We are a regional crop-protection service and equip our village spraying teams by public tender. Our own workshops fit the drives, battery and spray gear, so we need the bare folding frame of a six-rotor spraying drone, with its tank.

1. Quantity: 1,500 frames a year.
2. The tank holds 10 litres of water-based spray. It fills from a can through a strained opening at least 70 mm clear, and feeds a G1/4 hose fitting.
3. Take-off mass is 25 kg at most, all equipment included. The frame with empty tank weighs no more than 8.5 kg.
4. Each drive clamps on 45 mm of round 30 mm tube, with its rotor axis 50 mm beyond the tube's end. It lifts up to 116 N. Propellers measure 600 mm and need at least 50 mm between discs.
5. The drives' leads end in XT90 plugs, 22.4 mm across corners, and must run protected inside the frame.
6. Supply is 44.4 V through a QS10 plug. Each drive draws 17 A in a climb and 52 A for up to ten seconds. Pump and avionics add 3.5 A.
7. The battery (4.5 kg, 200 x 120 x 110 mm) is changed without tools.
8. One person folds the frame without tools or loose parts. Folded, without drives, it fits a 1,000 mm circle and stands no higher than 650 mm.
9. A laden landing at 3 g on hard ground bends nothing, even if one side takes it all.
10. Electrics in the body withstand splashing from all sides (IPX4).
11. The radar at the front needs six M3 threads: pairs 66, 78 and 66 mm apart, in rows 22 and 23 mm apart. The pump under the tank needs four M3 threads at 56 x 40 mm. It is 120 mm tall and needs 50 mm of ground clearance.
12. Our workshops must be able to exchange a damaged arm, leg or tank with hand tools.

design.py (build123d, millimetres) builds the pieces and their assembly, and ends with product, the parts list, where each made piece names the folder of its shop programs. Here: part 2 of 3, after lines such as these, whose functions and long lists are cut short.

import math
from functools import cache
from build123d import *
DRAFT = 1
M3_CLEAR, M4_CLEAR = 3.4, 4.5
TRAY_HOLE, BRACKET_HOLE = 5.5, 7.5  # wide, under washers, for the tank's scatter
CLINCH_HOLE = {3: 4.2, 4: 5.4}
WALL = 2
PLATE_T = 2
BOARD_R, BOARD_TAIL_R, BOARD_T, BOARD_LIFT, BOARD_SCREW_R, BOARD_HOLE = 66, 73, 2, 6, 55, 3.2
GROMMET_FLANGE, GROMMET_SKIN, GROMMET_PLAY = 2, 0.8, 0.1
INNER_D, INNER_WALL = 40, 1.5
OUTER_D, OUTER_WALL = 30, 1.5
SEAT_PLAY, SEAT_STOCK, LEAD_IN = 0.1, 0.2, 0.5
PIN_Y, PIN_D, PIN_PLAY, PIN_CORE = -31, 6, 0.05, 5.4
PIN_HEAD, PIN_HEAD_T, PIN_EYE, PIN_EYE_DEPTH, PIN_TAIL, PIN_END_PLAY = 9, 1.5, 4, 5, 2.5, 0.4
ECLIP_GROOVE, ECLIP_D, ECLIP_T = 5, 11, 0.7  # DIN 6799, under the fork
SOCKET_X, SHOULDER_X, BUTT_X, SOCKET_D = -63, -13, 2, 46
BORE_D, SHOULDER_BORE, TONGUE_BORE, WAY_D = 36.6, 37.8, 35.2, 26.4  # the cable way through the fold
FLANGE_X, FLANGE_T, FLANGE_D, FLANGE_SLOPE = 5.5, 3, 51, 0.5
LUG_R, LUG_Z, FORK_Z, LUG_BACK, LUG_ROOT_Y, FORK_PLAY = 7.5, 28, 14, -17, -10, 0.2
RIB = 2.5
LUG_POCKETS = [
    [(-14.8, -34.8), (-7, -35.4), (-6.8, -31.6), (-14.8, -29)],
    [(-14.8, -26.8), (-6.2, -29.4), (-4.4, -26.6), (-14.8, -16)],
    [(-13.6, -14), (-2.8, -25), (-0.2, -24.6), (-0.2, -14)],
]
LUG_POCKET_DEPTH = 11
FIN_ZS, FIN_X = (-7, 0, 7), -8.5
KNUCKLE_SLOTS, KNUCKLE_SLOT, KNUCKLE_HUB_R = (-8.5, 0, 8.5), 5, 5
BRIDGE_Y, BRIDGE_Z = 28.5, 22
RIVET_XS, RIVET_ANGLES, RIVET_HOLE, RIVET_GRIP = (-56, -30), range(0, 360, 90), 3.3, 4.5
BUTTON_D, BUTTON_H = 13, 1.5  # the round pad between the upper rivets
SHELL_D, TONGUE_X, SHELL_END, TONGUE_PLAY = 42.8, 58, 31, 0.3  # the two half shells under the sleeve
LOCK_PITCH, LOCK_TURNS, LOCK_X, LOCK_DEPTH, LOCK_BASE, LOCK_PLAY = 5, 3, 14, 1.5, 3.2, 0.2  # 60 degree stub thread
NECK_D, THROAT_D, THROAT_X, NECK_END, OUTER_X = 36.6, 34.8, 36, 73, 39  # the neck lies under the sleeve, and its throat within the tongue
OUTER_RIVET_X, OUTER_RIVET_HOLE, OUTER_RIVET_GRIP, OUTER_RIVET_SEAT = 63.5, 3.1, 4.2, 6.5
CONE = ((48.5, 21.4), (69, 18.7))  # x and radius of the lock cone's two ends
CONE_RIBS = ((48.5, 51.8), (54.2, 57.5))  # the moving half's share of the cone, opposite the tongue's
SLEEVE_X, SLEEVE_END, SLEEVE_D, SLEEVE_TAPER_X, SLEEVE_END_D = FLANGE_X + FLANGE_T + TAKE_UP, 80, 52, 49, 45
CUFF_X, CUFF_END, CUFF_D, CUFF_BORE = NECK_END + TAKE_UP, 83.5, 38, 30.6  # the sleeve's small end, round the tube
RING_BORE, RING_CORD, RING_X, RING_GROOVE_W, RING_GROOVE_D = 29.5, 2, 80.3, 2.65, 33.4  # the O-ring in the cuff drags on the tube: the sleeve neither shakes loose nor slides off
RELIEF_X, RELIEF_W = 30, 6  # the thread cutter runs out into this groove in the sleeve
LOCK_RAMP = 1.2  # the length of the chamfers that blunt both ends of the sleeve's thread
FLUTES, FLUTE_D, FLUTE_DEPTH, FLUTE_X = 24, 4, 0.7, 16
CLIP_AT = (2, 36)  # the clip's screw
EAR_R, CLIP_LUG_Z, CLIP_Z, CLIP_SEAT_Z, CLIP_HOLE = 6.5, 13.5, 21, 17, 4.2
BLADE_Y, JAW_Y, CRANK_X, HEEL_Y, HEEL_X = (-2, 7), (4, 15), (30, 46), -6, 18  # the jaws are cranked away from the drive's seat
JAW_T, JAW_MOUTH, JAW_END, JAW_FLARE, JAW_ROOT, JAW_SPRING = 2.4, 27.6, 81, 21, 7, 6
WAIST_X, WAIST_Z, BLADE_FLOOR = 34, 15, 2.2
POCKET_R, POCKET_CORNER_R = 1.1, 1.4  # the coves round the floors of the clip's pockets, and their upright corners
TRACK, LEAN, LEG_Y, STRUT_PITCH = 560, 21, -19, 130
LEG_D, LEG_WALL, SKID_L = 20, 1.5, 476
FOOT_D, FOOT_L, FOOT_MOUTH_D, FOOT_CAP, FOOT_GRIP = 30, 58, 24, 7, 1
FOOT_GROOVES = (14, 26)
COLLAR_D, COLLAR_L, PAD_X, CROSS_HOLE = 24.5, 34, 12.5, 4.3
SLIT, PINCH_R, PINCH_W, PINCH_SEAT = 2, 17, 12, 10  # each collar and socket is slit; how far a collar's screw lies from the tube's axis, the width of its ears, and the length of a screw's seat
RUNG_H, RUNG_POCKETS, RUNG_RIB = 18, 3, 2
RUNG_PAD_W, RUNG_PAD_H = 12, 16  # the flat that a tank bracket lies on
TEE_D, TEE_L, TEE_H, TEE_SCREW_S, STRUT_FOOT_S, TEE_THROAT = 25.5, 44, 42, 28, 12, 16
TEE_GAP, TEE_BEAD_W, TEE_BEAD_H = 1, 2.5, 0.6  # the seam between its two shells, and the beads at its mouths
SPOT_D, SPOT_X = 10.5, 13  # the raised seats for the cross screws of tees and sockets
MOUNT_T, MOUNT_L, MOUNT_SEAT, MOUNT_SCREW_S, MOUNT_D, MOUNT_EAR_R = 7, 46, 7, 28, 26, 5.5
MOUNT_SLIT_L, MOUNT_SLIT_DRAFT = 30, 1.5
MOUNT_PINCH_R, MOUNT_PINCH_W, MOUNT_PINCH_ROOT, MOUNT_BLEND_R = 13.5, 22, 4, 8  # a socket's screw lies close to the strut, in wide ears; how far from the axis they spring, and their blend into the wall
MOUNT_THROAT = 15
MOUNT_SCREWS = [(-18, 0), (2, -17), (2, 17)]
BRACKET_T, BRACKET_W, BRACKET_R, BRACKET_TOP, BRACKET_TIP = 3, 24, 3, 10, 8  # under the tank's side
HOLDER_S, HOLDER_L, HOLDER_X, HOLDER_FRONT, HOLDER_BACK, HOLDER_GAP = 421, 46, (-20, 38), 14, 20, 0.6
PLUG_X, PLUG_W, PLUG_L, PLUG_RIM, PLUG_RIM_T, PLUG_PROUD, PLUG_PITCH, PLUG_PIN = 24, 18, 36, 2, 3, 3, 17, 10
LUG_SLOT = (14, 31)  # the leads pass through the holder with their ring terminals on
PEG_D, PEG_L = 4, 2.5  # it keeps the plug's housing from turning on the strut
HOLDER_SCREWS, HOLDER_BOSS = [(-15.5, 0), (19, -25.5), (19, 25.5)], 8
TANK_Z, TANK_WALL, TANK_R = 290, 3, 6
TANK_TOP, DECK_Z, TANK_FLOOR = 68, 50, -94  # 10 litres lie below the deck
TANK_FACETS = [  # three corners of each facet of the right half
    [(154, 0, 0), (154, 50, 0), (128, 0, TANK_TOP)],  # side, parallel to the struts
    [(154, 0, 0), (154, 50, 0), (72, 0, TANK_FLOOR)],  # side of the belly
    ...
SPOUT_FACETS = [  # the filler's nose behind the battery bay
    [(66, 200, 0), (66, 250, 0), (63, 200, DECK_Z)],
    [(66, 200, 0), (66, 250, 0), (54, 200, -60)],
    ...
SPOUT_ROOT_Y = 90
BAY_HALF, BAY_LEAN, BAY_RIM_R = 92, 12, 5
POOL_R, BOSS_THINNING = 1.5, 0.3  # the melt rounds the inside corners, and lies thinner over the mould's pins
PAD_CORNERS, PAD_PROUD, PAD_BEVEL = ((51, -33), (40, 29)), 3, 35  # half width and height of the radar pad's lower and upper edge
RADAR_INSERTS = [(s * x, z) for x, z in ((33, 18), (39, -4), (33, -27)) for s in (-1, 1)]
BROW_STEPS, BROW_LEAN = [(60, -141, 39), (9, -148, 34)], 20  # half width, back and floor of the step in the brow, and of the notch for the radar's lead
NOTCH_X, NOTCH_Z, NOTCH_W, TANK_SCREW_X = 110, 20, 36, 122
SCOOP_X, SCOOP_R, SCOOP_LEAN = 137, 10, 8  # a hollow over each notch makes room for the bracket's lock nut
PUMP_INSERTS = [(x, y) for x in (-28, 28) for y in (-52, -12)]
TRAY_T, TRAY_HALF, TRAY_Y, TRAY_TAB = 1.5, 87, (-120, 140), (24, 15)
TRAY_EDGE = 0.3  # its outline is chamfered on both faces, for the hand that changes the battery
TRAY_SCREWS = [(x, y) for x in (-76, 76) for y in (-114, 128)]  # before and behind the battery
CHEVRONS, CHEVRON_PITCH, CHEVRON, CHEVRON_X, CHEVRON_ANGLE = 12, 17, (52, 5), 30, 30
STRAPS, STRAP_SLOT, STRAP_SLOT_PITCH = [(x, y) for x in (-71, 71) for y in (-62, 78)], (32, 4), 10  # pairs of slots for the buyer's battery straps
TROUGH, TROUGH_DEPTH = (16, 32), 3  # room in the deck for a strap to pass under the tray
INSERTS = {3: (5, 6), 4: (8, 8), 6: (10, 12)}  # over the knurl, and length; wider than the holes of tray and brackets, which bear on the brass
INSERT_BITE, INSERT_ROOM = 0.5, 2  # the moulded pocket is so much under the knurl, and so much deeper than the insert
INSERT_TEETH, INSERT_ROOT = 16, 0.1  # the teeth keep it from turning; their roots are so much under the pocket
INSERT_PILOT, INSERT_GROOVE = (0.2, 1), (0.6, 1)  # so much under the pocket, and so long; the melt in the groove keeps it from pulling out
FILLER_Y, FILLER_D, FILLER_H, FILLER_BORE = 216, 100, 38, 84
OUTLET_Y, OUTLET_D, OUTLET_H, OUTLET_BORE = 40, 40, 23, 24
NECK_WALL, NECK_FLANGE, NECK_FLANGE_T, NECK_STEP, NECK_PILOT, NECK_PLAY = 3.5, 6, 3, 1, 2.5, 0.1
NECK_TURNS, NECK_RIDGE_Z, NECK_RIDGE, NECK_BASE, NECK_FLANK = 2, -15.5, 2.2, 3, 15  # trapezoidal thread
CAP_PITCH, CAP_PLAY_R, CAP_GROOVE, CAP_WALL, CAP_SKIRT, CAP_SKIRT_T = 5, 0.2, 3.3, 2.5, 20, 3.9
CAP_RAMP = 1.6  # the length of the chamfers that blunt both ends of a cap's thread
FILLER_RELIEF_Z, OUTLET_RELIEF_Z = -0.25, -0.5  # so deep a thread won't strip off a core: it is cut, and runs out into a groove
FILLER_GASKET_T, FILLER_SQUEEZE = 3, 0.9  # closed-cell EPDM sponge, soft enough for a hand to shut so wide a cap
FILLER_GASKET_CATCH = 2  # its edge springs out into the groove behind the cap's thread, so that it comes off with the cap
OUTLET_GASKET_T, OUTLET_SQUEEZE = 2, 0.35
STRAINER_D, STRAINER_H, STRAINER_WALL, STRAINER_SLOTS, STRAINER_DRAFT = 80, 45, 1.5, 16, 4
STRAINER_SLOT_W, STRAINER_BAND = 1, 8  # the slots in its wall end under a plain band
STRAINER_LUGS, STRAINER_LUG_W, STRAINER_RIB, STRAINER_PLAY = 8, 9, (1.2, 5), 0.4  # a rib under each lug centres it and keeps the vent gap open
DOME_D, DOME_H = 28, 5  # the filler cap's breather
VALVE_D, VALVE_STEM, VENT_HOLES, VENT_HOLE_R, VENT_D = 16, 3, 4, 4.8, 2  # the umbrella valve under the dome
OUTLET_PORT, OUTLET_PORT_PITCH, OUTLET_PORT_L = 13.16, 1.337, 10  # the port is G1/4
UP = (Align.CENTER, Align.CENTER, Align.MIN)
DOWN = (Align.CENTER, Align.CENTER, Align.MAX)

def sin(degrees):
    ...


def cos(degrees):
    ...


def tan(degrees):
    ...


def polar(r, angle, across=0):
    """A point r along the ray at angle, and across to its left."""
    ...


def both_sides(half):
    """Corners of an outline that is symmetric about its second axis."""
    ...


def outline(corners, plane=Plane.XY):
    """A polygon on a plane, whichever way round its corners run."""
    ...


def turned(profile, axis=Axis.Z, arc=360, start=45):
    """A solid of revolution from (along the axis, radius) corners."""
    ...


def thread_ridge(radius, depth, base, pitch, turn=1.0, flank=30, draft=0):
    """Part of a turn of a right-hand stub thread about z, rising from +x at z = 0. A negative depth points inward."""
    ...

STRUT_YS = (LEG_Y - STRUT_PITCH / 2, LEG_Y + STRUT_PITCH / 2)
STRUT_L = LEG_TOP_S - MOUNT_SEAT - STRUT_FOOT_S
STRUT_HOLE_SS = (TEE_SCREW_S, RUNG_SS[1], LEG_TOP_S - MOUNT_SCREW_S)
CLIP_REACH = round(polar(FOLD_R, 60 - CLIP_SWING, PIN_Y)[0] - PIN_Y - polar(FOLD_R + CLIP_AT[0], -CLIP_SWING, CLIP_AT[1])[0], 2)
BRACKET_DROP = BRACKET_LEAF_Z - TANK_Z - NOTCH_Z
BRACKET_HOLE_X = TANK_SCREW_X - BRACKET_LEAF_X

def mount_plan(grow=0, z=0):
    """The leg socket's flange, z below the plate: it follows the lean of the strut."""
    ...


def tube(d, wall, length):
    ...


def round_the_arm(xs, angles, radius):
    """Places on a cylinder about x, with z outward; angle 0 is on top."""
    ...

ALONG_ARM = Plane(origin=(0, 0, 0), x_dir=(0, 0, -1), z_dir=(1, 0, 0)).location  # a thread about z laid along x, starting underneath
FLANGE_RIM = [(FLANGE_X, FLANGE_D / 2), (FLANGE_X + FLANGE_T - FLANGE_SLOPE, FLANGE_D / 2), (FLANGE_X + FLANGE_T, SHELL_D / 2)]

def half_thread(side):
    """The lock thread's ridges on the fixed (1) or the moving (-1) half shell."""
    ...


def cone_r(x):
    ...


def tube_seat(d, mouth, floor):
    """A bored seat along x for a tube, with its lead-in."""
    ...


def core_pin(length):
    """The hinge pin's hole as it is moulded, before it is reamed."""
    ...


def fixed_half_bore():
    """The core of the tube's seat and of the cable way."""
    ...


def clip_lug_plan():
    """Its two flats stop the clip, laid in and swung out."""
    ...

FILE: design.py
@cache
def fixed_half_moulding():
    shell, socket, (clip_x, clip_y) = SHELL_D / 2, SOCKET_D / 2, CLIP_AT
    with BuildPart() as fork:
        with BuildSketch(Plane.XY.offset(FORK_Z)) as lug:
            add(outline([(LUG_BACK, LUG_ROOT_Y), (LUG_BACK, PIN_Y - LUG_R + 1), (0, PIN_Y - LUG_R), (BUTT_X, PIN_Y), (BUTT_X, LUG_ROOT_Y)]))
            with Locations((0, PIN_Y)):
                Circle(LUG_R)
        extrude(amount=LUG_Z - FORK_Z, taper=DRAFT)
        for corners in LUG_POCKETS:
            extrude(outline(corners, Plane.XY.offset(LUG_Z)), -LUG_POCKET_DEPTH, taper=DRAFT, mode=Mode.SUBTRACT)
        web_y, web_x = PIN_Y - LUG_R + 1, LUG_BACK + RIB
        extrude(outline([(LUG_BACK - FORK_Z * tan(DRAFT), 0), (web_x, 0), (web_x, FORK_Z), (LUG_BACK, FORK_Z)], Plane.XZ.offset(-web_y)), web_y - LUG_ROOT_Y)  # the web behind the knuckle
        mirror(about=Plane.XY)
        with Locations(*[(web_x, web_y, z) for z in FIN_ZS]):
            Box(FIN_X - web_x, LUG_ROOT_Y - web_y, RIB, align=(Align.MIN, Align.MIN, Align.CENTER))
        add(core_pin(LUG_Z), mode=Mode.SUBTRACT)
    with BuildPart() as clip_lug:
        extrude(clip_lug_plan(), CLIP_LUG_Z, taper=0.6)
        with BuildSketch():
            with Locations((clip_x, 0)):
                Rectangle(2 * EAR_R - 0.4, BRIDGE_Y, align=(Align.CENTER, Align.MIN))
        extrude(amount=BRIDGE_Z, taper=0.6)
        with BuildSketch(Plane.XY.offset(BRIDGE_Z)):
            with Locations((clip_x, 12)):
                Rectangle(2 * (EAR_R - RIB), clip_y - CLIP_HOLE / 2 - RIB - 12, align=(Align.CENTER, Align.MIN))
        extrude(amount=RIB / 2 - BRIDGE_Z, taper=DRAFT, mode=Mode.SUBTRACT)
        with Locations((clip_x, clip_y, 0)):
            Cone(CLIP_HOLE / 2, CLIP_HOLE / 2 + CLIP_LUG_Z * tan(0.6), CLIP_LUG_Z, align=UP, mode=Mode.SUBTRACT)
        mirror(about=Plane.XY)
    with BuildPart() as half:
        add(turned([(SOCKET_X, 0), (SOCKET_X, socket + 0.6), (SOCKET_X + 2, socket + 0.6), (SOCKET_X + 3, socket), (BUTT_X, socket), (BUTT_X, 0)], Axis.X))
        tongue = [(BUTT_X, 0), (BUTT_X, shell + 0.6), (FLANGE_X - FLANGE_SLOPE, shell + 0.6), *FLANGE_RIM, CONE[0], (TONGUE_X - LEAD_IN, cone_r(TONGUE_X - LEAD_IN)), (TONGUE_X, cone_r(TONGUE_X) - LEAD_IN), (TONGUE_X, 0)]
        add(turned(tongue, Axis.X, 180, -90))
        add([fork.part, clip_lug.part, *half_thread(1)])
        with Locations((sum(RIVET_XS) / 2, 0, socket - 2)):
            Cylinder(BUTTON_D / 2, BUTTON_H + 2, align=UP)
        add(fixed_half_bore(), mode=Mode.SUBTRACT)
    return half.part


def make_fixed_half():
    with BuildPart() as half:
        add(fixed_half_moulding())
        add(tube_seat(INNER_D, SOCKET_X, SHOULDER_X), mode=Mode.SUBTRACT)
        with Locations(*round_the_arm(RIVET_XS, RIVET_ANGLES, SOCKET_D / 2)):
            Hole(RIVET_HOLE / 2, 5)
        with Locations((0, PIN_Y, 0)):
            Cylinder(PIN_D / 2, 2 * LUG_Z, mode=Mode.SUBTRACT)
    return half.part


def moving_half_bores():
    """The cores of the cable way, from the hinge, and of the tube's seat, from the tip. The way is narrower than the tube, whose end it hides."""
    cored, way = OUTER_D / 2 - SEAT_STOCK, WAY_D / 2
    return (
        turned([(BUTT_X - 1, 0), (BUTT_X - 1, BORE_D / 2), (SHELL_END, BORE_D / 2 - 0.5), (THROAT_X + 1.5, way + 0.1), (OUTER_X, way), (OUTER_X, 0)], Axis.X),
        turned([(OUTER_X, 0), (OUTER_X, cored - 0.4), (NECK_END + 1, cored), (NECK_END + 1, 0)], Axis.X),
    )


def knuckle_slots():
    """They core the knuckle out, round its hub."""
    with BuildPart() as slots:
        with BuildSketch(*[Plane.XY.offset(z - KNUCKLE_SLOT / 2) for z in KNUCKLE_SLOTS]):
            with Locations((0, -FLANGE_D / 2 + 2.5)):
                Rectangle(30, 20, align=(Align.CENTER, Align.MAX))
                Rectangle(FLANGE_X, 8, align=(Align.MIN, Align.MIN))
            with Locations((0, PIN_Y)):
                Circle(KNUCKLE_HUB_R, mode=Mode.SUBTRACT)
                Rectangle(2 * KNUCKLE_HUB_R, 20, align=(Align.CENTER, Align.MIN), mode=Mode.SUBTRACT)
        extrude(amount=KNUCKLE_SLOT)
    return slots.part


OUTER_RIVET_SEATS = round_the_arm([OUTER_RIVET_X], (0, 180), OUTER_D / 2 - OUTER_WALL + OUTER_RIVET_GRIP)


@cache
def moving_half_moulding():
    shell, neck, throat, past_tongue = SHELL_D / 2, NECK_D / 2, THROAT_D / 2, TONGUE_X + TONGUE_PLAY
    with BuildPart() as knuckle:
        with BuildSketch():
            add(outline([(BUTT_X, PIN_Y), (LUG_R * cos(35), PIN_Y - LUG_R * sin(35)), (FLANGE_X + FLANGE_T - 0.1, PIN_Y + 3), (FLANGE_X + FLANGE_T - 0.1, -14), (BUTT_X, -14)]))
            with Locations((0, PIN_Y)):
                Circle(LUG_R - 0.2)
        extrude(amount=FORK_Z - FORK_PLAY, both=True, taper=DRAFT)
        add(knuckle_slots(), mode=Mode.SUBTRACT)
        add(core_pin(FORK_Z), mode=Mode.SUBTRACT)
    with BuildPart() as half:
        ribs = [corner for x0, x1 in CONE_RIBS for corner in ((x0 - 0.3, neck), (x0, cone_r(x0)), (x1, cone_r(x1)), (x1 + 0.3, neck))]
        shell_profile = [(BUTT_X, 0), (BUTT_X, shell), (FLANGE_X - FLANGE_SLOPE, shell), *FLANGE_RIM, (SHELL_END, shell), (THROAT_X + 1, neck), *ribs, (past_tongue + 1, neck), (past_tongue + 1, 0)]
        add(turned(shell_profile, Axis.X, 180, 90))
        add(turned([(THROAT_X, 0), (THROAT_X, throat - 2.5), (THROAT_X + 1, throat), (past_tongue, throat), (past_tongue + 0.3, neck), (NECK_END - 0.6, neck), (NECK_END, neck - 0.6), (NECK_END, 0)], Axis.X))
        with Locations(*OUTER_RIVET_SEATS):
            Cone(OUTER_RIVET_SEAT / 2, OUTER_RIVET_SEAT / 2 + 0.2, 1, align=UP, mode=Mode.SUBTRACT)
        add([knuckle.part, *half_thread(-1)])
        add(moving_half_bores(), mode=Mode.SUBTRACT)
    return half.part


def make_moving_half():
    with BuildPart() as half:
        add(moving_half_moulding())
        add(tube_seat(OUTER_D, NECK_END, OUTER_X), mode=Mode.SUBTRACT)
        with Locations(*OUTER_RIVET_SEATS):
            Hole(OUTER_RIVET_HOLE / 2, 6)
        with Locations((0, PIN_Y, 0)):
            Cylinder(PIN_D / 2, 2 * FORK_Z, mode=Mode.SUBTRACT)
    return half.part


SLEEVE_BORE = SHELL_D + 2 * LOCK_PLAY
GROOVE_DEPTH, GROOVE_BASE = LOCK_DEPTH, LOCK_BASE + 0.1
RELIEF_D = SLEEVE_BORE + 2 * GROOVE_DEPTH + 0.2
GROOVE_X = LOCK_X + (GROOVE_BASE - LOCK_BASE) / 2 + LOCK_PLAY * tan(30) - 0.02  # screwed home, the flanks bear and the cone wedges both halves together


def sleeve_bore(mouth, far):
    """The sleeve's inside, with the diameters at the two ends of its plain part."""
    cuff = CUFF_BORE / 2
    far_x = CONE[0][0] + (CONE[0][1] - far / 2) * (CONE[1][0] - CONE[0][0]) / (CONE[0][1] - CONE[1][1])
    return turned([(SLEEVE_X - 1, 0), (SLEEVE_X - 1, mouth / 2), (far_x, far / 2), CONE[1], (CUFF_X, CONE[1][1] - 0.1), (CUFF_X, cuff + 1), (CUFF_X + 0.8, cuff + 0.1), (CUFF_END + 1, cuff), (CUFF_END + 1, 0)], Axis.X)


@cache
def sleeve_outside():
    r, end = SLEEVE_D / 2, SLEEVE_END_D / 2
    with BuildPart() as sleeve:
        add(turned([(SLEEVE_X, 0), (SLEEVE_X, r + 0.3), (SLEEVE_TAPER_X, r - 0.1), (SLEEVE_END - 9, end + 0.6), (SLEEVE_END - 1.5, end + 0.4), (SLEEVE_END, end - 1), (SLEEVE_END, CUFF_D / 2), (CUFF_END - 0.6, CUFF_D / 2 - 0.1), (CUFF_END, CUFF_D / 2 - 0.7), (CUFF_END, 0)], Axis.X))
        with Locations(*round_the_arm([FLUTE_X], [k * 360 / FLUTES for k in range(FLUTES)], r + 0.3 - FLUTE_DEPTH + FLUTE_D / 2)):
            Cylinder(FLUTE_D / 2, SLEEVE_END, rotation=(0, 90.6, 0), align=UP, mode=Mode.SUBTRACT)
    return sleeve.part


def make_lock_sleeve():
    """Its thread is cut in the moulded bore, since the mould has no unscrewing core."""
    bore, relief = SLEEVE_BORE / 2, RELIEF_D / 2
    groove = thread_ridge(bore, GROOVE_DEPTH, GROOVE_BASE, LOCK_PITCH)
    with BuildPart() as sleeve:
        add(sleeve_outside())
        add(sleeve_bore(SLEEVE_BORE, SLEEVE_BORE), mode=Mode.SUBTRACT)
        for k in range(-1, LOCK_TURNS):
            add(ALONG_ARM * Pos(0, 0, GROOVE_X + k * LOCK_PITCH) * groove, mode=Mode.SUBTRACT)
        add(ALONG_ARM * Pos(0, 0, GROOVE_X + LOCK_TURNS * LOCK_PITCH) * thread_ridge(bore, GROOVE_DEPTH, GROOVE_BASE, LOCK_PITCH, 0.6), mode=Mode.SUBTRACT)
        add(turned([(SLEEVE_X, 0), (SLEEVE_X, relief), (SLEEVE_X + 2 * LOCK_RAMP, 2 * bore - relief), (SLEEVE_X + 2 * LOCK_RAMP, 0)], Axis.X), mode=Mode.SUBTRACT)
        add(turned([(RELIEF_X - 2 * LOCK_RAMP, 0), (RELIEF_X - 2 * LOCK_RAMP, 2 * bore - relief), (RELIEF_X, relief), (RELIEF_X + RELIEF_W, relief), (RELIEF_X + RELIEF_W, 0)], Axis.X), mode=Mode.SUBTRACT)
        with Locations((RING_X, 0, 0)):
            Cylinder(RING_GROOVE_D / 2, RING_GROOVE_W, rotation=(0, 90, 0), mode=Mode.SUBTRACT)
    return sleeve.part


PIN_GROOVE_Z, PIN_GROOVE_W = -2 * LUG_Z - PIN_END_PLAY, 0.8
PIN_END_Z = PIN_GROOVE_Z - PIN_GROOVE_W - PIN_TAIL


def make_hinge_pin():
    """z = 0 under the head."""
    r, groove, end = (PIN_D - PIN_PLAY) / 2, ECLIP_GROOVE / 2, PIN_END_Z
    with BuildPart() as pin:
        add(turned([(end, 0), (end, r - 0.5), (end + 0.5, r), (PIN_GROOVE_Z - PIN_GROOVE_W, r), (PIN_GROOVE_Z - PIN_GROOVE_W, groove), (PIN_GROOVE_Z, groove), (PIN_GROOVE_Z, r), (0, r), (0, PIN_HEAD / 2), (PIN_HEAD_T - 0.3, PIN_HEAD / 2), (PIN_HEAD_T, PIN_HEAD / 2 - 0.3), (PIN_HEAD_T, 0)]))
        with Locations((0, 0, PIN_HEAD_T)):
            Hole(PIN_EYE / 2, PIN_EYE_DEPTH)
    return pin.part


def clip_side(inset=0):
    """The parking clip seen from the side: x from its screw, y upward."""
    seat = OUTER_D / 2 + 0.05
    neck_x = CLIP_REACH + math.sqrt(seat**2 - (JAW_MOUTH / 2) ** 2)
    with BuildSketch() as side:
        edge = [(-EAR_R, CLIP_Z), (HEEL_X - 6, CLIP_Z), (WAIST_X, WAIST_Z), (CLIP_REACH - 10, WAIST_Z), (neck_x + 3, JAW_MOUTH / 2 + JAW_T), (JAW_END - 1, JAW_FLARE), (JAW_END, JAW_FLARE - JAW_T + 0.6)]
        add(outline(edge + [(x, -y) for x, y in reversed(edge)]))
        with Locations((CLIP_REACH, 0)):
            Circle(seat + JAW_T)
            Circle(seat, mode=Mode.SUBTRACT)
        mouth = [(CLIP_REACH, JAW_MOUTH / 2), (neck_x + 3.5, JAW_MOUTH / 2), (JAW_END, JAW_FLARE - JAW_T + 0.6), (JAW_END + 5, JAW_FLARE)]
        add(outline(mouth + [(x, -y) for x, y in reversed(mouth)]), mode=Mode.SUBTRACT)
        with Locations((EAR_R + 0.05, 0)):
            Rectangle(20, 2 * CLIP_LUG_Z, align=(Align.MAX, Align.CENTER), mode=Mode.SUBTRACT)
    return side.sketch


def clip_screw_seats():
    """The M4 screw's counterbore above, the nut's hexagon below, and the hole between."""
    with BuildPart() as seats:
        Cylinder(CLIP_HOLE / 2, 2 * CLIP_SEAT_Z)
        with Locations((0, 0, CLIP_SEAT_Z)):
            Cone(3.75, 3.85, 6, align=UP)
        with BuildSketch(Plane.XY.offset(-CLIP_SEAT_Z)):
            RegularPolygon(3.6, 6, major_radius=False)
        extrude(amount=-6, taper=-0.5)
    return seats.part


def blade_face(side, shift=0):
    """The blade's inner (0) or outer (1) face from above, from the heel to beyond the jaws."""
    return [(HEEL_X, BLADE_Y[side] + shift), (CRANK_X[0], BLADE_Y[side] + shift), (CRANK_X[1], JAW_Y[side] + shift), (JAW_END + 1, JAW_Y[side] + shift)]


def make_parking_clip():
    inner, outer = BLADE_Y[0], JAW_Y[1]
    ears = [(EAR_R - 0.5, s * (CLIP_Z - RIB - 1.5)) for s in (-1, 1)]
    with BuildPart() as plan:
        with BuildSketch():
            Circle(EAR_R)
            add(outline([(0, -EAR_R), (EAR_R + 2, HEEL_Y), *blade_face(0), *blade_face(1)[:0:-1], (EAR_R, BLADE_Y[1]), (0, EAR_R)]))
        extrude(amount=CLIP_Z + 1, both=True)
    with BuildSketch() as above_floor:
        add(outline([(0, inner + BLADE_FLOOR), *blade_face(0, BLADE_FLOOR)[1:], (JAW_END + 1, outer), (0, outer)]))
        fillet(above_floor.vertices().filter_by_position(Axis.X, *CRANK_X), 2 * RIB)
    with BuildPart() as pockets:
        with BuildSketch(Plane.XZ.offset(-outer)) as cells:
            add(outline(both_sides([(CLIP_Z - RIB, EAR_R + RIB), (CLIP_Z - RIB, HEEL_X - 6.5), (WAIST_Z - RIB, WAIST_X - 1.5), (WAIST_Z - RIB, CLIP_REACH - 10)])).rotate(Axis.Z, -90))
            with Locations((CLIP_REACH, 0)):
                Circle(OUTER_D / 2 + JAW_T, mode=Mode.SUBTRACT)
            with Locations((WAIST_X, -4.6), (WAIST_X, 4.6)):
                Rectangle(60, 1.6, mode=Mode.SUBTRACT)
            with Locations((HEEL_X + 2, 0), (WAIST_X - 2, 0)):
                Rectangle(1.6, 50, mode=Mode.SUBTRACT)
            with Locations(*ears):
                Rectangle(4, 3, align=(Align.MIN, Align.CENTER))
            fillet(cells.vertices(), POCKET_CORNER_R)
        extrude(amount=outer - inner, taper=0.6)
        extrude(above_floor.sketch, CLIP_Z, both=True, mode=Mode.INTERSECT)
        fillet([edge for edge in pockets.edges() if edge.bounding_box().max.Y < BLADE_Y[1]], POCKET_R)
        with BuildSketch(Plane.XZ.offset(EAR_R)):
            with Locations(*ears):
                RectangleRounded(6, 3, POCKET_CORNER_R, align=(Align.MIN, Align.CENTER))
        extrude(amount=-EAR_R - inner, taper=DRAFT)  # in the heel
        fillet(pockets.edges(Select.LAST).group_by(Axis.Y)[-1], POCKET_R)
    with BuildPart() as clip:
        with BuildSketch(Plane.XZ):
            add(clip_side())
        extrude(amount=outer + 1, both=True, taper=0.5)
        add(plan.part, mode=Mode.INTERSECT)
        add(pockets.part, mode=Mode.SUBTRACT)
        add(clip_screw_seats(), mode=Mode.SUBTRACT)
    return clip.part


# ================================================================ legs: z up the strut, x outward, y along the skid
def cross_drilled(length, places):
    with BuildPart() as leg_tube:
        add(tube(LEG_D, LEG_WALL, length))
        with Locations(*[(x, 0, 0) for x in places]):
            Cylinder(CROSS_HOLE / 2, 2 * LEG_D, mode=Mode.SUBTRACT)
    return leg_tube.part


STRUT_HOLES = [s - STRUT_FOOT_S for s in STRUT_HOLE_SS]
SKID_HOLES = [(SKID_L + s * STRUT_PITCH) / 2 for s in (-1, 1)]


def make_strut():
    return cross_drilled(STRUT_L, STRUT_HOLES)


PEG_HOLE = round_the_arm([HOLDER_S - STRUT_FOOT_S], [-90], LEG_D / 2)


def make_plug_strut():
    with BuildPart() as strut:
        add(make_strut())
        with Locations(*PEG_HOLE):
            Hole(CROSS_HOLE / 2, 5)
    return strut.part


def make_skid():
    return cross_drilled(SKID_L, SKID_HOLES)


def foot_bore():
    bore = (LEG_D - FOOT_GRIP) / 2
    return turned([(FOOT_CAP, 0), (FOOT_CAP, bore), (FOOT_L - 1, bore), (FOOT_L + 1, bore + 1), (FOOT_L + 1, 0)])


def make_foot():
    """z runs from its round end toward the skid."""
    r = FOOT_D / 2
    with BuildPart() as foot:
        add(turned([(0, 0), (0, r), (FOOT_GROOVES[1] + 5, r), (FOOT_L - 12, FOOT_MOUTH_D / 2 + 0.5), (FOOT_L, FOOT_MOUTH_D / 2), (FOOT_L, 0)]))
        fillet(foot.edges().sort_by(Axis.Z)[0], 12)
        with Locations(*[(0, 0, z) for z in FOOT_GROOVES]):
            Torus(r + 0.3, 1, mode=Mode.SUBTRACT)
        add(foot_bore(), mode=Mode.SUBTRACT)
    return foot.part


def collar_core():
    """A collar's bore as it is moulded, with its lead-ins."""
    half, cored, mouth = COLLAR_L / 2, LEG_D / 2 - SEAT_STOCK, LEG_D / 2 + LEAD_IN
    end = half - LEAD_IN - SEAT_STOCK
    return turned([(-half, 0), (-half, mouth), (-end, cored), (0, cored - end * tan(0.55)), (end, cored), (half, mouth), (half, 0)])


RUNG_COLLARS = [(0, s * STRUT_PITCH / 2, 0) for s in (-1, 1)]
RUNG_PINCHES = [(0, s * (STRUT_PITCH / 2 - PINCH_R), 0) for s in (-1, 1)]


@cache
def rung_moulding():
    """Each collar's slit runs into the nearest pocket, whose walls spring as the screw shuts it."""
    half, span = COLLAR_L / 2, STRUT_PITCH - 2 * PINCH_R - PINCH_SEAT
    pocket = (span - (RUNG_POCKETS - 1) * RUNG_RIB) / RUNG_POCKETS
    with BuildPart() as rung:
        with BuildSketch():
            Rectangle(PINCH_W, STRUT_PITCH)
        extrude(amount=RUNG_H / 2, taper=0.6)
        with Locations(*RUNG_COLLARS):
            Cone(COLLAR_D / 2, COLLAR_D / 2 - half * tan(0.6), half, align=UP)
        with BuildSketch():
            with Locations(*RUNG_COLLARS):
                Rectangle(2 * PAD_X, RUNG_PAD_W)
        extrude(amount=RUNG_PAD_H / 2, taper=0.6)  # seats for a tank bracket and its screw
        with BuildSketch():
            with GridLocations(0, pocket + RUNG_RIB, 1, RUNG_POCKETS):
                RectangleRounded(PINCH_W - 2 * RIB, pocket, 1.5)
        extrude(amount=RUNG_H / 2, taper=-0.6, mode=Mode.SUBTRACT)
        with BuildSketch():
            with Locations(*RUNG_PINCHES):
                Rectangle(SLIT, PINCH_R)
        extrude(amount=half, taper=-0.6, mode=Mode.SUBTRACT)
        mirror(about=Plane.XY)
        with Locations(*RUNG_COLLARS):
            add(collar_core(), mode=Mode.SUBTRACT)
    return rung.part


def drilled_rung(screws):
    with BuildPart() as rung:
        add(rung_moulding())
        with Locations(*RUNG_COLLARS):
            Cylinder(LEG_D / 2, COLLAR_L, mode=Mode.SUBTRACT)
        with Locations(*screws):
            Cylinder(CROSS_HOLE / 2, 2 * PAD_X, rotation=(0, 90, 0), mode=Mode.SUBTRACT)
    return rung.part


def make_rung():
    return drilled_rung(RUNG_PINCHES)


def make_tank_rung():
    """The same moulding, also drilled for the screws of the tank's brackets."""
    return drilled_rung(RUNG_PINCHES + RUNG_COLLARS)


def tee_mouth(end):
    """The outside and the seat of a tee's arm near its end, each from the inside outward."""
    r, seat = TEE_D / 2, LEG_D / 2
    return [(end - TEE_BEAD_W - TEE_BEAD_H, r), (end - TEE_BEAD_W, r + TEE_BEAD_H), (end - LEAD_IN, r + TEE_BEAD_H), (end, seat + LEAD_IN), (end, 0)], [(end - LEAD_IN, seat), (end, seat + LEAD_IN), (end, 0)]


def make_skid_tee():
    """One of the two like shells that the screws draw onto skid and strut."""
    along_skid = lambda half: turned([(-s, r) for s, r in reversed(half)] + half).rotate(Axis.X, 90)
    (skid_outside, skid_seat), (strut_outside, strut_seat) = tee_mouth(TEE_L / 2), tee_mouth(TEE_H)
    with BuildPart() as tee:
        add([along_skid(skid_outside), turned([(0, 0), (0, TEE_D / 2 - 0.3), *strut_outside])])
        with Locations(*[Pos(SPOT_X, 0, s) * Rot(0, 90, 0) for s in (0, TEE_SCREW_S)]):
            Cone(SPOT_D / 2 + 0.4, SPOT_D / 2, RIB, align=DOWN)
        add([along_skid(skid_seat), turned([(0, 0), (0, TEE_THROAT / 2), (STRUT_FOOT_S, TEE_THROAT / 2), (STRUT_FOOT_S, LEG_D / 2), *strut_seat])], mode=Mode.SUBTRACT)
        with Locations((0, 0, 0), (0, 0, TEE_SCREW_S)):
            Cylinder(CROSS_HOLE / 2, 2 * SPOT_X, rotation=(0, 90, 0), mode=Mode.SUBTRACT)
        split(bisect_by=Plane.YZ.offset(TEE_GAP / 2))
    return tee.part


UP_THE_STRUT = Rot(0, -LEAN, 0)


def mount_core():
    return turned([(-MOUNT_L - 1, 0), (-MOUNT_L - 1, LEG_D / 2 - 0.25), (-MOUNT_SEAT - 0.4, LEG_D / 2 - 1.3), (-MOUNT_SEAT - 0.4, MOUNT_THROAT / 2), (6, MOUNT_THROAT / 2 - 0.7), (6, 0)])


MOUNT_PINCH = UP_THE_STRUT * Pos(-MOUNT_PINCH_R, 0, PINCH_SEAT / 2 - MOUNT_L)
MOUNT_SPOTS = [UP_THE_STRUT * Pos(0, 0, -MOUNT_SCREW_S) * Rot(0, a, 0) * Pos(0, 0, SPOT_X) for a in (90, -90)]


@cache
def mount_casting():
    """The leg socket before its seat is bored; z = 0 on the face that lies against the plate. Slit and ears look inward."""
    inward, reach = Plane(UP_THE_STRUT * Pos(-MOUNT_PINCH_ROOT, 0, -MOUNT_L) * Rot(0, -90, 0)), MOUNT_PINCH_R + PINCH_SEAT / 2 - MOUNT_PINCH_ROOT
    with BuildPart() as mount:
        loft([mount_plan(), mount_plan(-0.3, -MOUNT_T)])
        with Locations(UP_THE_STRUT):
            add(turned([(-MOUNT_L, 0), (-MOUNT_L, MOUNT_D / 2 - 0.8), (5.5, MOUNT_D / 2 + 0.1), (5.5, 0)]))
        with BuildSketch(inward):
            Rectangle(PINCH_SEAT + 0.5, MOUNT_PINCH_W, align=(Align.MIN, Align.CENTER))
        extrude(amount=reach, taper=0.6)
        fillet(mount.edges(Select.NEW).sort_by(lambda edge: abs(edge.center().Y))[-2:], MOUNT_BLEND_R)
        fillet(mount.edges().filter_by(Axis.Y).sort_by_distance(inward.from_local_coords((PINCH_SEAT / 2, 0, reach)))[:2], 4)
        with BuildSketch(Plane(UP_THE_STRUT).offset(-MOUNT_SCREW_S - SPOT_D / 2)):
            Rectangle(2 * (SPOT_X - SPOT_D * tan(0.6)), SPOT_D)
        extrude(amount=MOUNT_L, taper=-0.6)  # the cross screw's seats run up to the flange, so that the die draws
        with BuildSketch(inward):
            SlotOverall(2 * MOUNT_SLIT_L, SLIT)
        extrude(amount=reach, taper=-MOUNT_SLIT_DRAFT, mode=Mode.SUBTRACT)
        with Locations(UP_THE_STRUT):
            add(mount_core(), mode=Mode.SUBTRACT)
        split(bisect_by=Plane.XY, keep=Keep.BOTTOM)
    return mount.part


def make_leg_socket():
    with BuildPart() as mount:
        add(mount_casting())
        with Locations(UP_THE_STRUT * Rot(0, -90, 0)):
            add(tube_seat(LEG_D, -MOUNT_L, -MOUNT_SEAT), mode=Mode.SUBTRACT)
        with Locations(*MOUNT_SPOTS):
            Hole(CROSS_HOLE / 2, 5)
        with Locations(MOUNT_PINCH):
            Cylinder(CROSS_HOLE / 2, MOUNT_PINCH_W, rotation=(90, 0, 0), mode=Mode.SUBTRACT)
        with Locations(*MOUNT_SCREWS):
            Hole(M4_CLEAR / 2, MOUNT_T)
    return mount.part

def make_tank_bracket():
    """The origin lies on the rung's pad; the ledge is level and reaches inward."""
    t, up, inward = BRACKET_T, Vector(-sin(LEAN), cos(LEAN)), Vector(-cos(LEAN), -sin(LEAN))
    tip = BRACKET_HOLE_X - BRACKET_TIP
    outer = up * ((-BRACKET_DROP - t) / cos(LEAN))
    inner = inward * t + up * ((-BRACKET_DROP + t * sin(LEAN)) / cos(LEAN))
    with BuildPart() as bracket:
        with BuildSketch(Plane.XZ) as side:
            add(outline([(p.X, p.Y) for p in (up * BRACKET_TOP, outer, Vector(tip, outer.Y), Vector(tip, inner.Y), inner, up * BRACKET_TOP + inward * t)]))
            for corner, r in ((outer, BRACKET_R + t), (inner, BRACKET_R)):
                fillet(side.vertices().sort_by_distance(corner)[0], r)
        extrude(amount=BRACKET_W / 2, both=True)
        with Locations(UP_THE_STRUT):
            Cylinder(CLINCH_HOLE[4] / 2, 3 * t, rotation=(0, 90, 0), mode=Mode.SUBTRACT)
        with Locations((BRACKET_HOLE_X, 0, -BRACKET_DROP)):
            Hole(BRACKET_HOLE / 2, t + 1)
    return bracket.part


def plug_holder_half(depth, screw_hole):
    """A box for the plug, and a saddle with a flange that screws draw onto the strut."""
    gap, box_x = HOLDER_GAP / 2, HOLDER_X[1] - PLUG_X
    with BuildPart() as half:
        with BuildSketch(Plane.XY.offset(gap)):
            with Locations((PLUG_X, 0)):
                RectangleRounded(2 * box_x, HOLDER_L, 3)
        extrude(amount=depth - gap, taper=DRAFT)
        with Locations((HOLDER_X[0], 0, gap)):
            Box(PLUG_X - HOLDER_X[0], HOLDER_L - 6, RIB, align=(Align.MIN, Align.CENTER, Align.MIN))
        Cylinder(LEG_D / 2 + RIB, HOLDER_L - 6, rotation=(90, 0, 0))
        split(bisect_by=Plane.XY.offset(gap))
        with Locations(*[(x, y, gap) for x, y in HOLDER_SCREWS]):
            Cone(3.8, 3.65, HOLDER_BOSS, align=UP)
        with BuildSketch(Plane.XY.offset(gap)):
            with Locations((PLUG_X, 0)):
                RectangleRounded(2 * (box_x - RIB), HOLDER_L - 2 * RIB, 1)
        extrude(amount=depth - gap - RIB, taper=DRAFT, mode=Mode.SUBTRACT)
        Cylinder(LEG_D / 2, 2 * HOLDER_L, rotation=(90, 0, 0), mode=Mode.SUBTRACT)
        with Locations(*HOLDER_SCREWS):
            Cylinder(screw_hole / 2, 30, mode=Mode.SUBTRACT)
    return half.part


def make_plug_cover():
    """The front half: the plug looks through its window, and the clamp screws pass through it."""
    with BuildPart() as cover:
        add(plug_holder_half(HOLDER_FRONT, M3_CLEAR))
        with BuildSketch(Plane.XY.offset(HOLDER_FRONT - RIB)):
            with Locations((PLUG_X, 0)):
                RectangleRounded(PLUG_W + 0.4, PLUG_L + 0.4, 3)
        extrude(amount=RIB, mode=Mode.SUBTRACT)
    return cover.part


def make_plug_holder():
    """The rear half: its floor backs the plug, so that no pull reaches the two leads that pass through it."""
    with BuildPart() as holder:
        add(plug_holder_half(HOLDER_BACK, 2.4))
        with Locations((0, 0, LEG_D / 2 - PEG_L)):
            Cone(PEG_D / 2 - 0.1, PEG_D / 2, PEG_L + 1, align=UP)
        with BuildSketch(Plane.XY.offset(HOLDER_BACK)):
            with Locations((PLUG_X, 0)):
                SlotOverall(*LUG_SLOT[::-1], rotation=90)
        extrude(amount=-RIB, mode=Mode.SUBTRACT)
    return holder.part


# ================================================================ tank
def facet_plane(corners, side, inset, middle):
    a, b, c = (Vector(side * x, y, z) for x, y, z in corners)
    normal = (b - a).cross(c - a).normalized()
    normal *= math.copysign(1, normal.dot(a - Vector(middle)))
    return Plane(a - normal * inset, z_dir=normal)


def faceted(facets, y0, y1, top, inset):
    """A block cut down to its facets, with sharp edges."""
    with BuildPart() as block:
        with Locations((0, y0, TANK_FLOOR + inset)):
            Box(400, y1 - y0, top - TANK_FLOOR - 2 * inset, align=(Align.CENTER, Align.MIN, Align.MIN))
        for corners in facets:
            for side in (1, -1) if corners[0][0] else (1,):
                split(bisect_by=facet_plane(corners, side, inset, (0, (y0 + y1) / 2, 0)), keep=Keep.BOTTOM)
    return block.part


def rounded_block(facets, y0, y1, top, inset):
    with BuildPart() as block:
        add(faceted(facets, y0, y1, top, TANK_R))
        offset(amount=TANK_R - inset)
    return block.part


def radar_pad(inset):
    """The raised seat on the tank's front."""
    (low_half, low), (high_half, high) = PAD_CORNERS
    front = facet_plane(TANK_FACETS[2], 1, inset - PAD_PROUD, (0, 0, 0))
    face, edge = Plane(front.origin, x_dir=(1, 0, 0), z_dir=front.z_dir), inset * tan(50 - PAD_BEVEL / 2)
    with BuildPart() as pad:
        with BuildSketch(face) as seat:
            add(outline(both_sides([(low_half - edge, low - face.origin.Z + edge), (high_half - edge, high - face.origin.Z - edge)])))
            fillet(seat.vertices(), TANK_R - edge)
        extrude(amount=-2 * PAD_PROUD, taper=-PAD_BEVEL)
    return pad.part


def battery_bay(inset):
    top = TANK_TOP + 10
    half = BAY_HALF + inset * tan(45 - BAY_LEAN / 2)
    with BuildPart() as bay:
        with BuildSketch(Plane.XZ) as section:
            add(outline(both_sides([(half, DECK_Z - inset), (half + (top - DECK_Z + inset) * tan(BAY_LEAN), top)])))
            fillet(section.vertices().group_by(Axis.Y)[0], 4 + inset)
        extrude(amount=250, both=True)
    return bay.part


def brow_step(half, y, z, inset):
    grow = inset * tan(45 - BROW_LEAN / 2)
    with BuildPart() as step:
        with BuildSketch(Plane.XY.offset(z - inset)):
            with Locations((0, y + grow)):
                Rectangle(2 * (half + grow), 40, align=(Align.CENTER, Align.MAX))
        extrude(amount=TANK_TOP - z, taper=-BROW_LEAN)
        fillet(step.edges().group_by(Axis.Z)[0] + step.edges().group_by(Axis.Z)[1], 2 + inset)
    return step.part


def strap_troughs(inset):
    grow = 2 * inset * tan(22.5)
    with BuildPart() as troughs:
        with BuildSketch(Plane.XY.offset(DECK_Z - TROUGH_DEPTH - inset)):
            with Locations(*STRAPS):
                RectangleRounded(TROUGH[0] + grow, TROUGH[1] + grow, 3 + grow / 2)
        extrude(amount=TROUGH_DEPTH + 0.5, taper=-45)
    return troughs.part


def bracket_notches(inset):
    """Four hollows in the belly, whose ceilings lie on the brackets."""
    with BuildPart() as notch:
        with BuildSketch(Plane.XY.offset(NOTCH_Z + inset)):
            with Locations((NOTCH_X - inset, 0)):
                Rectangle(80, NOTCH_W + 2 * inset, align=(Align.MIN, Align.CENTER))
        extrude(amount=-100, taper=-3)
        fillet(notch.edges(), 4 + inset)
    return [Pos(0, y) * Rot(0, 0, a) * notch.part for a in (0, 180) for y in STRUT_YS]


def nut_scoops(inset):
    """They rise from the notches' ceilings and run out below the shoulder."""
    with BuildPart() as scoop:
        with Locations(Pos(SCOOP_X, 0, NOTCH_Z) * Rot(0, -SCOOP_LEAN, 0) * Pos(SCOOP_R, 0, -5)):
            Cylinder(SCOOP_R + inset, TANK_TOP - NOTCH_Z + 5, align=UP)
    return [Pos(0, y) * Rot(0, 0, a) * scoop.part for a in (0, 180) for y in STRUT_YS]


def insert_places():
    """Thread size: the mouths of the tank's blind inserts, with z pointing out of the tank."""
    front = facet_plane(TANK_FACETS[2], 1, -PAD_PROUD, (0, 0, 0))

    def on_pad(x, z):
        y = front.origin.Y - (z - front.origin.Z) * front.z_dir.Z / front.z_dir.Y
        return Plane((x, y, z), x_dir=(1, 0, 0), z_dir=front.z_dir).location

    return {
        3: [on_pad(x, z) for x, z in RADAR_INSERTS] + [Pos(x, y, TANK_FLOOR) * Rot(180, 0, 0) for x, y in PUMP_INSERTS],
        4: [Pos(x, y, DECK_Z) for x, y in TRAY_SCREWS],
        6: [Pos(s * TANK_SCREW_X, y, NOTCH_Z) * Rot(180, 0, 90) for s in (1, -1) for y in STRUT_YS],
    }


def insert_pocket(d, inset=0):
    """The blind pocket that a pin of the mould leaves, or the boss that the melt builds over it; z = 0 on its mouth."""
    knurl, length = INSERTS[d]
    wall = inset and inset - BOSS_THINNING
    with BuildPart() as pocket:
        with Locations((0, 0, 1)):
            Cylinder((knurl - INSERT_BITE) / 2 + wall, 1 + length + INSERT_ROOM + wall, align=DOWN)
        fillet(pocket.edges().sort_by(Axis.Z)[0], POOL_R + wall)
    return pocket.part


FILLER_RIM = Pos(0, FILLER_Y, DECK_Z + FILLER_H)
OUTLET_RIM = Pos(0, OUTLET_Y, TANK_FLOOR - OUTLET_H) * Rot(180, 0, 0)
OPENINGS = {"filler": (FILLER_RIM * Pos(0, 0, -FILLER_H), FILLER_D - 2 * NECK_STEP), "outlet": (OUTLET_RIM * Pos(0, 0, -OUTLET_H), OUTLET_D - 2 * NECK_STEP)}


@cache
def tank_body(inset=0):
    """The closed tank as a solid, or the room inset inside it."""
    with BuildPart() as body:
        add(rounded_block(TANK_FACETS, -200, 200, TANK_TOP, inset))
        add(battery_bay(inset), mode=Mode.SUBTRACT)
        fillet(body.edges(Select.NEW), BAY_RIM_R - inset)
        add(bracket_notches(inset), mode=Mode.SUBTRACT)
        if inset:
            fillet(body.edges(Select.NEW), POOL_R)
        add(nut_scoops(inset), mode=Mode.SUBTRACT)
        add(rounded_block(SPOUT_FACETS, SPOUT_ROOT_Y, 300, DECK_Z, inset))
        if inset:
            fillet([edge for edge in body.edges(Select.NEW) if edge.center().Z < DECK_Z - inset - 0.01], inset)
        add(radar_pad(inset))
        add(strap_troughs(inset), mode=Mode.SUBTRACT)
        add([brow_step(*step, inset) for step in BROW_STEPS], mode=Mode.SUBTRACT)
        add([place * insert_pocket(d, inset) for d, places in insert_places().items() for place in places], mode=Mode.SUBTRACT)
    return body.part


def make_tank():
    with BuildPart() as tank:
        add(tank_body())
        add(tank_body(TANK_WALL), mode=Mode.SUBTRACT)
        for place, d in OPENINGS.values():
            with Locations(place):
                Cylinder(d / 2, 2 * TANK_WALL + 2, mode=Mode.SUBTRACT)
    return tank.part


def neck_bore(d, height, bore):
    inside, end = d / 2 - NECK_WALL, -height - NECK_PILOT
    return turned([(0, 0), (0, bore / 2), (-NECK_WALL, bore / 2 + 0.1), (-NECK_WALL, inside), (end, inside - end * tan(0.6)), (end, 0)])


def threaded_neck(d, height, bore):
    """z = 0 on its rim. Its pilot centres it in the tank's opening, and its flange is spin-welded on."""
    r, flange, pilot = d / 2, d / 2 + NECK_FLANGE, d / 2 - NECK_STEP - NECK_PLAY
    ridge = thread_ridge(r, NECK_RIDGE, NECK_BASE, CAP_PITCH, flank=NECK_FLANK)
    with BuildPart() as neck:
        add(turned([(0, 0), (0, r - LEAD_IN), (-LEAD_IN, r), (NECK_FLANGE_T + 0.5 - height, r), (NECK_FLANGE_T - height, flange), (-height, flange), (-height, pilot), (-height - NECK_PILOT, pilot - 0.3), (-height - NECK_PILOT, 0)]))
        add([Pos(0, 0, NECK_RIDGE_Z + k * CAP_PITCH) * ridge for k in range(NECK_TURNS)])
        add(neck_bore(d, height, bore), mode=Mode.SUBTRACT)
    return neck.part


def make_filler_neck():
    return threaded_neck(FILLER_D, FILLER_H, FILLER_BORE)


def make_outlet_neck():
    return threaded_neck(OUTLET_D, OUTLET_H, OUTLET_BORE)


def tray_plan():
    (front, back), (tab_half, tab) = TRAY_Y, TRAY_TAB
    with BuildSketch() as plan:
        add(outline(both_sides([(tab_half, front - tab), (tab_half + tab / 2, front), (TRAY_HALF, front), (TRAY_HALF, back)])))
        fillet(plan.vertices(), 5)
        for side in (-1, 1):
            with Locations((side * CHEVRON_X, (front + back) / 2)):
                with GridLocations(0, CHEVRON_PITCH, 1, CHEVRONS):
                    SlotOverall(*CHEVRON, rotation=side * CHEVRON_ANGLE, mode=Mode.SUBTRACT)
        with Locations(*STRAPS):
            with GridLocations(STRAP_SLOT_PITCH, 0, 2, 1):
                SlotOverall(*STRAP_SLOT, rotation=90, mode=Mode.SUBTRACT)
        with Locations(*TRAY_SCREWS):
            Circle(TRAY_HOLE / 2, mode=Mode.SUBTRACT)
    return plan.sketch


def make_battery_tray():
    with BuildPart() as tray:
        extrude(tray_plan(), TRAY_T)
        chamfer([edge for face in tray.faces().filter_by(Axis.Z) for edge in face.outer_wire().edges()], TRAY_EDGE)
    return tray.part


FILLER_LIFT, OUTLET_LIFT = FILLER_GASKET_T - FILLER_SQUEEZE, OUTLET_GASKET_T - OUTLET_SQUEEZE  # a cap's ceiling above the neck's rim


def cap_groove_z(lift):
    """Where a cap's groove crosses +x, for the neck's first turn; screwed home, the lower flanks bear."""
    return NECK_RIDGE_Z - lift + (CAP_GROOVE - NECK_BASE) / 2 + CAP_PLAY_R * tan(NECK_FLANK) - 0.02


def cap_body(d, grips):
    """z = 0 on its ceiling."""
    bore = d / 2 + CAP_PLAY_R
    with BuildPart() as cap:
        mouth = [(CAP_RAMP - CAP_SKIRT, bore + 0.15), (-CAP_SKIRT, bore + NECK_RIDGE + 0.15)]
        add(turned([*mouth, (-CAP_SKIRT, bore + CAP_SKIRT_T + 0.25), (CAP_WALL, bore + CAP_SKIRT_T - 0.15), (CAP_WALL, 0), (0, 0), (0, bore - 0.06)]))
        fillet(cap.edges().group_by(Axis.Z)[-1], 1.5)
        with Locations((0, 0, -CAP_SKIRT)):
            with PolarLocations(bore + CAP_SKIRT_T, grips, 7):
                Cone(1.4, 0.9, CAP_SKIRT, align=UP)
    return cap.part


def cap_thread(d, lift, relief_z):
    """What is cut out of a cap's skirt."""
    bore = d / 2 + CAP_PLAY_R
    groove = thread_ridge(bore, NECK_RIDGE, CAP_GROOVE, CAP_PITCH, flank=NECK_FLANK)
    floor, end = bore + NECK_RIDGE + 0.05, relief_z - RELIEF_W
    relief = turned([(end - 2 * CAP_RAMP, 0), (end - 2 * CAP_RAMP, 2 * bore - floor), (end, floor), (relief_z, floor), (relief_z, 0)])
    run_out = thread_ridge(bore, NECK_RIDGE, CAP_GROOVE, CAP_PITCH, 0.6, NECK_FLANK)
    return [relief, *[Pos(0, 0, cap_groove_z(lift) + k * CAP_PITCH) * (groove if k < NECK_TURNS else run_out) for k in range(-1, NECK_TURNS + 1)]]


def filler_cap_body():
    with BuildPart() as cap:
        add(cap_body(FILLER_D, 24))
        with Locations((0, 0, CAP_WALL)):
            Cone(DOME_D / 2, DOME_D / 2 - 1, DOME_H, align=UP)
        Cone(DOME_D / 2 - CAP_WALL, DOME_D / 2 - 1 - CAP_WALL, DOME_H, align=UP, mode=Mode.SUBTRACT)
        with Locations((0, 0, CAP_WALL + DOME_H)):
            Hole(VALVE_STEM / 2, CAP_WALL)
            with PolarLocations(VENT_HOLE_R, VENT_HOLES):
                Hole(VENT_D / 2, CAP_WALL)  # they let air in as the pump draws
    return cap.part


def make_filler_cap():
    with BuildPart() as cap:
        add(filler_cap_body())
        for cut in cap_thread(FILLER_D, FILLER_LIFT, FILLER_RELIEF_Z):
            add(cut, mode=Mode.SUBTRACT)
    return cap.part


def outlet_cap_body():
    with BuildPart() as cap:
        add(cap_body(OUTLET_D, 12))
        Cone(OUTLET_PORT / 2 + 3.2, OUTLET_PORT / 2 + 3, OUTLET_PORT_L, align=UP)
    return cap.part


def make_outlet_cap():
    """Its G1/4 port takes the buyer's push-in elbow."""
    with BuildPart() as cap:
        add(outlet_cap_body())
        for cut in cap_thread(OUTLET_D, OUTLET_LIFT, OUTLET_RELIEF_Z):
            add(cut, mode=Mode.SUBTRACT)
        Cylinder(OUTLET_PORT / 2, OUTLET_PORT_L, align=UP, mode=Mode.SUBTRACT)
    return cap.part


STRAINER_FLANGE_D = FILLER_BORE + 5
GASKETS = {"filler": (STRAINER_FLANGE_D + 1, FILLER_D + 2 * FILLER_GASKET_CATCH, FILLER_GASKET_T), "outlet": (OUTLET_BORE + 6, OUTLET_D, OUTLET_GASKET_T)}


def washer(bore, outside, thickness):
    with BuildPart() as ring:
        Cylinder(outside / 2, thickness, align=UP)
        Cylinder(bore / 2, thickness, align=UP, mode=Mode.SUBTRACT)
    return ring.part


def make_filler_gasket():
    return washer(*GASKETS["filler"])


def make_outlet_gasket():
    return washer(*GASKETS["outlet"])


STRAINER_FOOT_R = STRAINER_D / 2 - STRAINER_H * tan(STRAINER_DRAFT)


def strainer_room():
    w = STRAINER_WALL
    return turned([(w - STRAINER_H, 0), (w - STRAINER_H, STRAINER_FOOT_R - w), (w, STRAINER_D / 2 - w), (w, 0)])


def make_strainer():
    """A slotted basket that hangs in the filler by its lugs; the tank's air leaves between them. z = 0 under the lugs."""
    w, r, (rib_t, rib_l) = STRAINER_WALL, STRAINER_D / 2, STRAINER_RIB
    with BuildPart() as strainer:
        add(turned([(-STRAINER_H, 0), (-STRAINER_H, STRAINER_FOOT_R), (0, r), (w, r), (w, 0)]))
        with BuildSketch():
            with PolarLocations(r, STRAINER_LUGS):
                Rectangle(STRAINER_LUG_W + 2, STRAINER_LUG_W)
            Circle(STRAINER_FLANGE_D / 2, mode=Mode.INTERSECT)
        extrude(amount=w)
        with BuildSketch():
            with PolarLocations(r, STRAINER_LUGS):
                Rectangle(FILLER_BORE - STRAINER_D - 2 * STRAINER_PLAY, rib_t)
        extrude(amount=-rib_l, taper=DRAFT)
        add(strainer_room(), mode=Mode.SUBTRACT)
        with BuildSketch(Plane.XY.offset(-STRAINER_H)):
            with PolarLocations(15, STRAINER_SLOTS):
                Rectangle(12, 1.2)
            with PolarLocations(28, 2 * STRAINER_SLOTS):
                Rectangle(10, 1.2)
        extrude(amount=w, mode=Mode.SUBTRACT)
        with BuildSketch(Plane.XY.offset(-STRAINER_BAND)):
            with PolarLocations(STRAINER_FOOT_R - w, 2 * STRAINER_SLOTS, 90 / STRAINER_SLOTS):
                Rectangle(10, STRAINER_SLOT_W, align=(Align.MIN, Align.CENTER))
        extrude(amount=STRAINER_BAND - STRAINER_H, taper=-0.5, mode=Mode.SUBTRACT)
    return strainer.part


# ================================================================ bought parts
HEADS = {  # head diameter, head height, key
    ("ISO7380", 3): (5.7, 1.65, 2),
    ("ISO7380", 4): (7.6, 2.2, 2.5),
    ("ISO7380", 6): (10.5, 3.3, 4),
    ("ISO4762", 3): (5.5, 3, 2.5),
    ("ISO4762", 4): (7, 4, 3),
}
WASHERS = {3: (3.2, 7, 0.5), 4: (4.3, 9, 0.8), 6: (6.4, 12, 1.6)}  # bore, outside, thickness


@cache
def screw(standard, d, length):
    head, height, key = HEADS[standard, d]
    with BuildPart() as bolt:
        if standard == "ISO7380":
            with BuildSketch(Plane.XZ):
                with BuildLine():
                    Polyline((0.7 * key, height), (0, height), (0, 0), (head / 2, 0), (head / 2, 0.15 * height))
                    RadiusArc((head / 2, 0.15 * height), (0.7 * key, height), -0.55 * head)
                make_face()
            revolve(axis=Axis.Z)
        else:
            Cylinder(head / 2, height, align=UP)
        Cylinder(d / 2, length, align=DOWN)
        with BuildSketch(Plane.XY.offset(height)):
            RegularPolygon(key / 2, 6, major_radius=False)
        extrude(amount=-0.6 * height, mode=Mode.SUBTRACT)
    return bolt.part


@cache
def flanged_screw(length):
    """ISO 7380-2, M4."""
    with BuildPart() as bolt:
        add(screw("ISO7380", 4, length))
        Cylinder(4.7, 0.8, align=UP)
    return bolt.part


@cache
def tapping_screw(length):
    return turned([(-length, 0), (-length, 0.3), (2.3 - length, 1.45), (0, 1.45), (0, 2.75), (1.4, 2.75), (2.4, 1.8), (2.4, 0)])


def make_lock_nut():
    with BuildPart() as nut:
        with BuildSketch():
            RegularPolygon(3.5, 6, major_radius=False)
        extrude(amount=3.2)
        Cylinder(3.3, 5, align=UP)
        Cylinder(2, 5, align=UP, mode=Mode.SUBTRACT)
    return nut.part


def make_flanged_lock_nut():
    with BuildPart() as nut:
        add(turned([(0, 2), (0, 5), (0.6, 5), (1, 3.4), (1, 2)]))
        with Locations((0, 0, 1)):
            add(make_lock_nut())
    return nut.part


@cache
def clinch_nut(d):
    """M3 is plain; M4 has a nylon locking ring."""
    body, height = {3: (6.3, 1.5), 4: (7.9, 4.5)}[d]
    return turned([(-0.9, d / 2), (-0.9, CLINCH_HOLE[d] / 2), (0, CLINCH_HOLE[d] / 2), (0, body / 2), (height, body / 2), (height, d / 2)])


def make_board_standoff():
    return turned([(0, 1.5), (0, CLINCH_HOLE[3] / 2), (PLATE_T + BOARD_LIFT, CLINCH_HOLE[3] / 2), (PLATE_T + BOARD_LIFT, 1.5)])


@cache
def brass_insert(d):
    """Two knurled bands, a groove between them and a plain pilot; z = 0 on its mouth."""
    knurl, length = INSERTS[d]
    pocket, bands = knurl - INSERT_BITE, length - INSERT_PILOT[1]
    with BuildPart() as insert:
        extrude(outline([polar((pocket - INSERT_ROOT if k % 2 else knurl) / 2, k * 180 / INSERT_TEETH) for k in range(2 * INSERT_TEETH)]), bands, dir=(0, 0, -1))
        with Locations((0, 0, -bands)):
            Cylinder((pocket - INSERT_PILOT[0]) / 2, INSERT_PILOT[1], align=DOWN)
        with BuildSketch(Plane.XY.offset(-bands / 2)):
            Circle(knurl)
            Circle((pocket - INSERT_GROOVE[0]) / 2, mode=Mode.SUBTRACT)
        extrude(amount=INSERT_GROOVE[1] / 2, both=True, mode=Mode.SUBTRACT)
        Hole(d / 2)
    return insert.part


def make_e_clip():
    with BuildPart() as clip:
        with BuildSketch():
            Circle(ECLIP_D / 2)
            Circle(ECLIP_GROOVE / 2, mode=Mode.SUBTRACT)
            Rectangle(ECLIP_D, 0.85 * ECLIP_GROOVE, align=(Align.MIN, Align.CENTER), mode=Mode.SUBTRACT)
        extrude(amount=ECLIP_T)
    return clip.part


def make_rivet():
    """A 3.2 mm blind rivet as set, with the stub of its mandrel."""
    back = -RIVET_GRIP
    return turned([(back - 4.4, 0), (back - 4.4, 1), (back - 3.2, 1.7), (back - 1.3, 2.3), (back, 1.6), (0, 1.6), (0, 3.35), (0.45, 3.35), (1.05, 2.15), (1.3, 1), (0.4, 1), (0.4, 0)])


def make_tubular_rivet():
    """A 3 mm semi-tubular rivet as set: its rolled end lies smooth in the tube."""
    back = -OUTER_RIVET_GRIP
    return turned([(back + 0.6, 0), (back + 0.3, 1.05), (back - 0.5, 1.15), (back - 0.8, 1.7), (back - 0.6, 2.2), (back - 0.25, 2.25), (back - 0.1, 1.5), (0, 1.5), (0, 2.75), (0.25, 2.75), (0.7, 1.5), (0.9, 0)])


def make_sleeve_ring():
    with BuildPart() as ring:
        Torus((RING_BORE + RING_CORD) / 2, RING_CORD / 2)
    return ring.part


def rubber_grommet(waist, bore, flange, skin=0):
    with BuildPart() as grommet:
        with Locations((0, 0, GROMMET_FLANGE / 2), (0, 0, -WALL - GROMMET_FLANGE / 2)):
            Cylinder(flange / 2, GROMMET_FLANGE)
        fillet(grommet.edges().filter_by(GeomType.CIRCLE), 0.4 * GROMMET_FLANGE)
        Cylinder(waist / 2, WALL, align=DOWN)
        with Locations((0, 0, GROMMET_FLANGE - skin)):
            Cylinder(bore / 2, 10, align=DOWN, mode=Mode.SUBTRACT)
        fillet(grommet.edges(Select.LAST).filter_by(GeomType.CIRCLE), 0.2 * GROMMET_FLANGE)
    return grommet.part
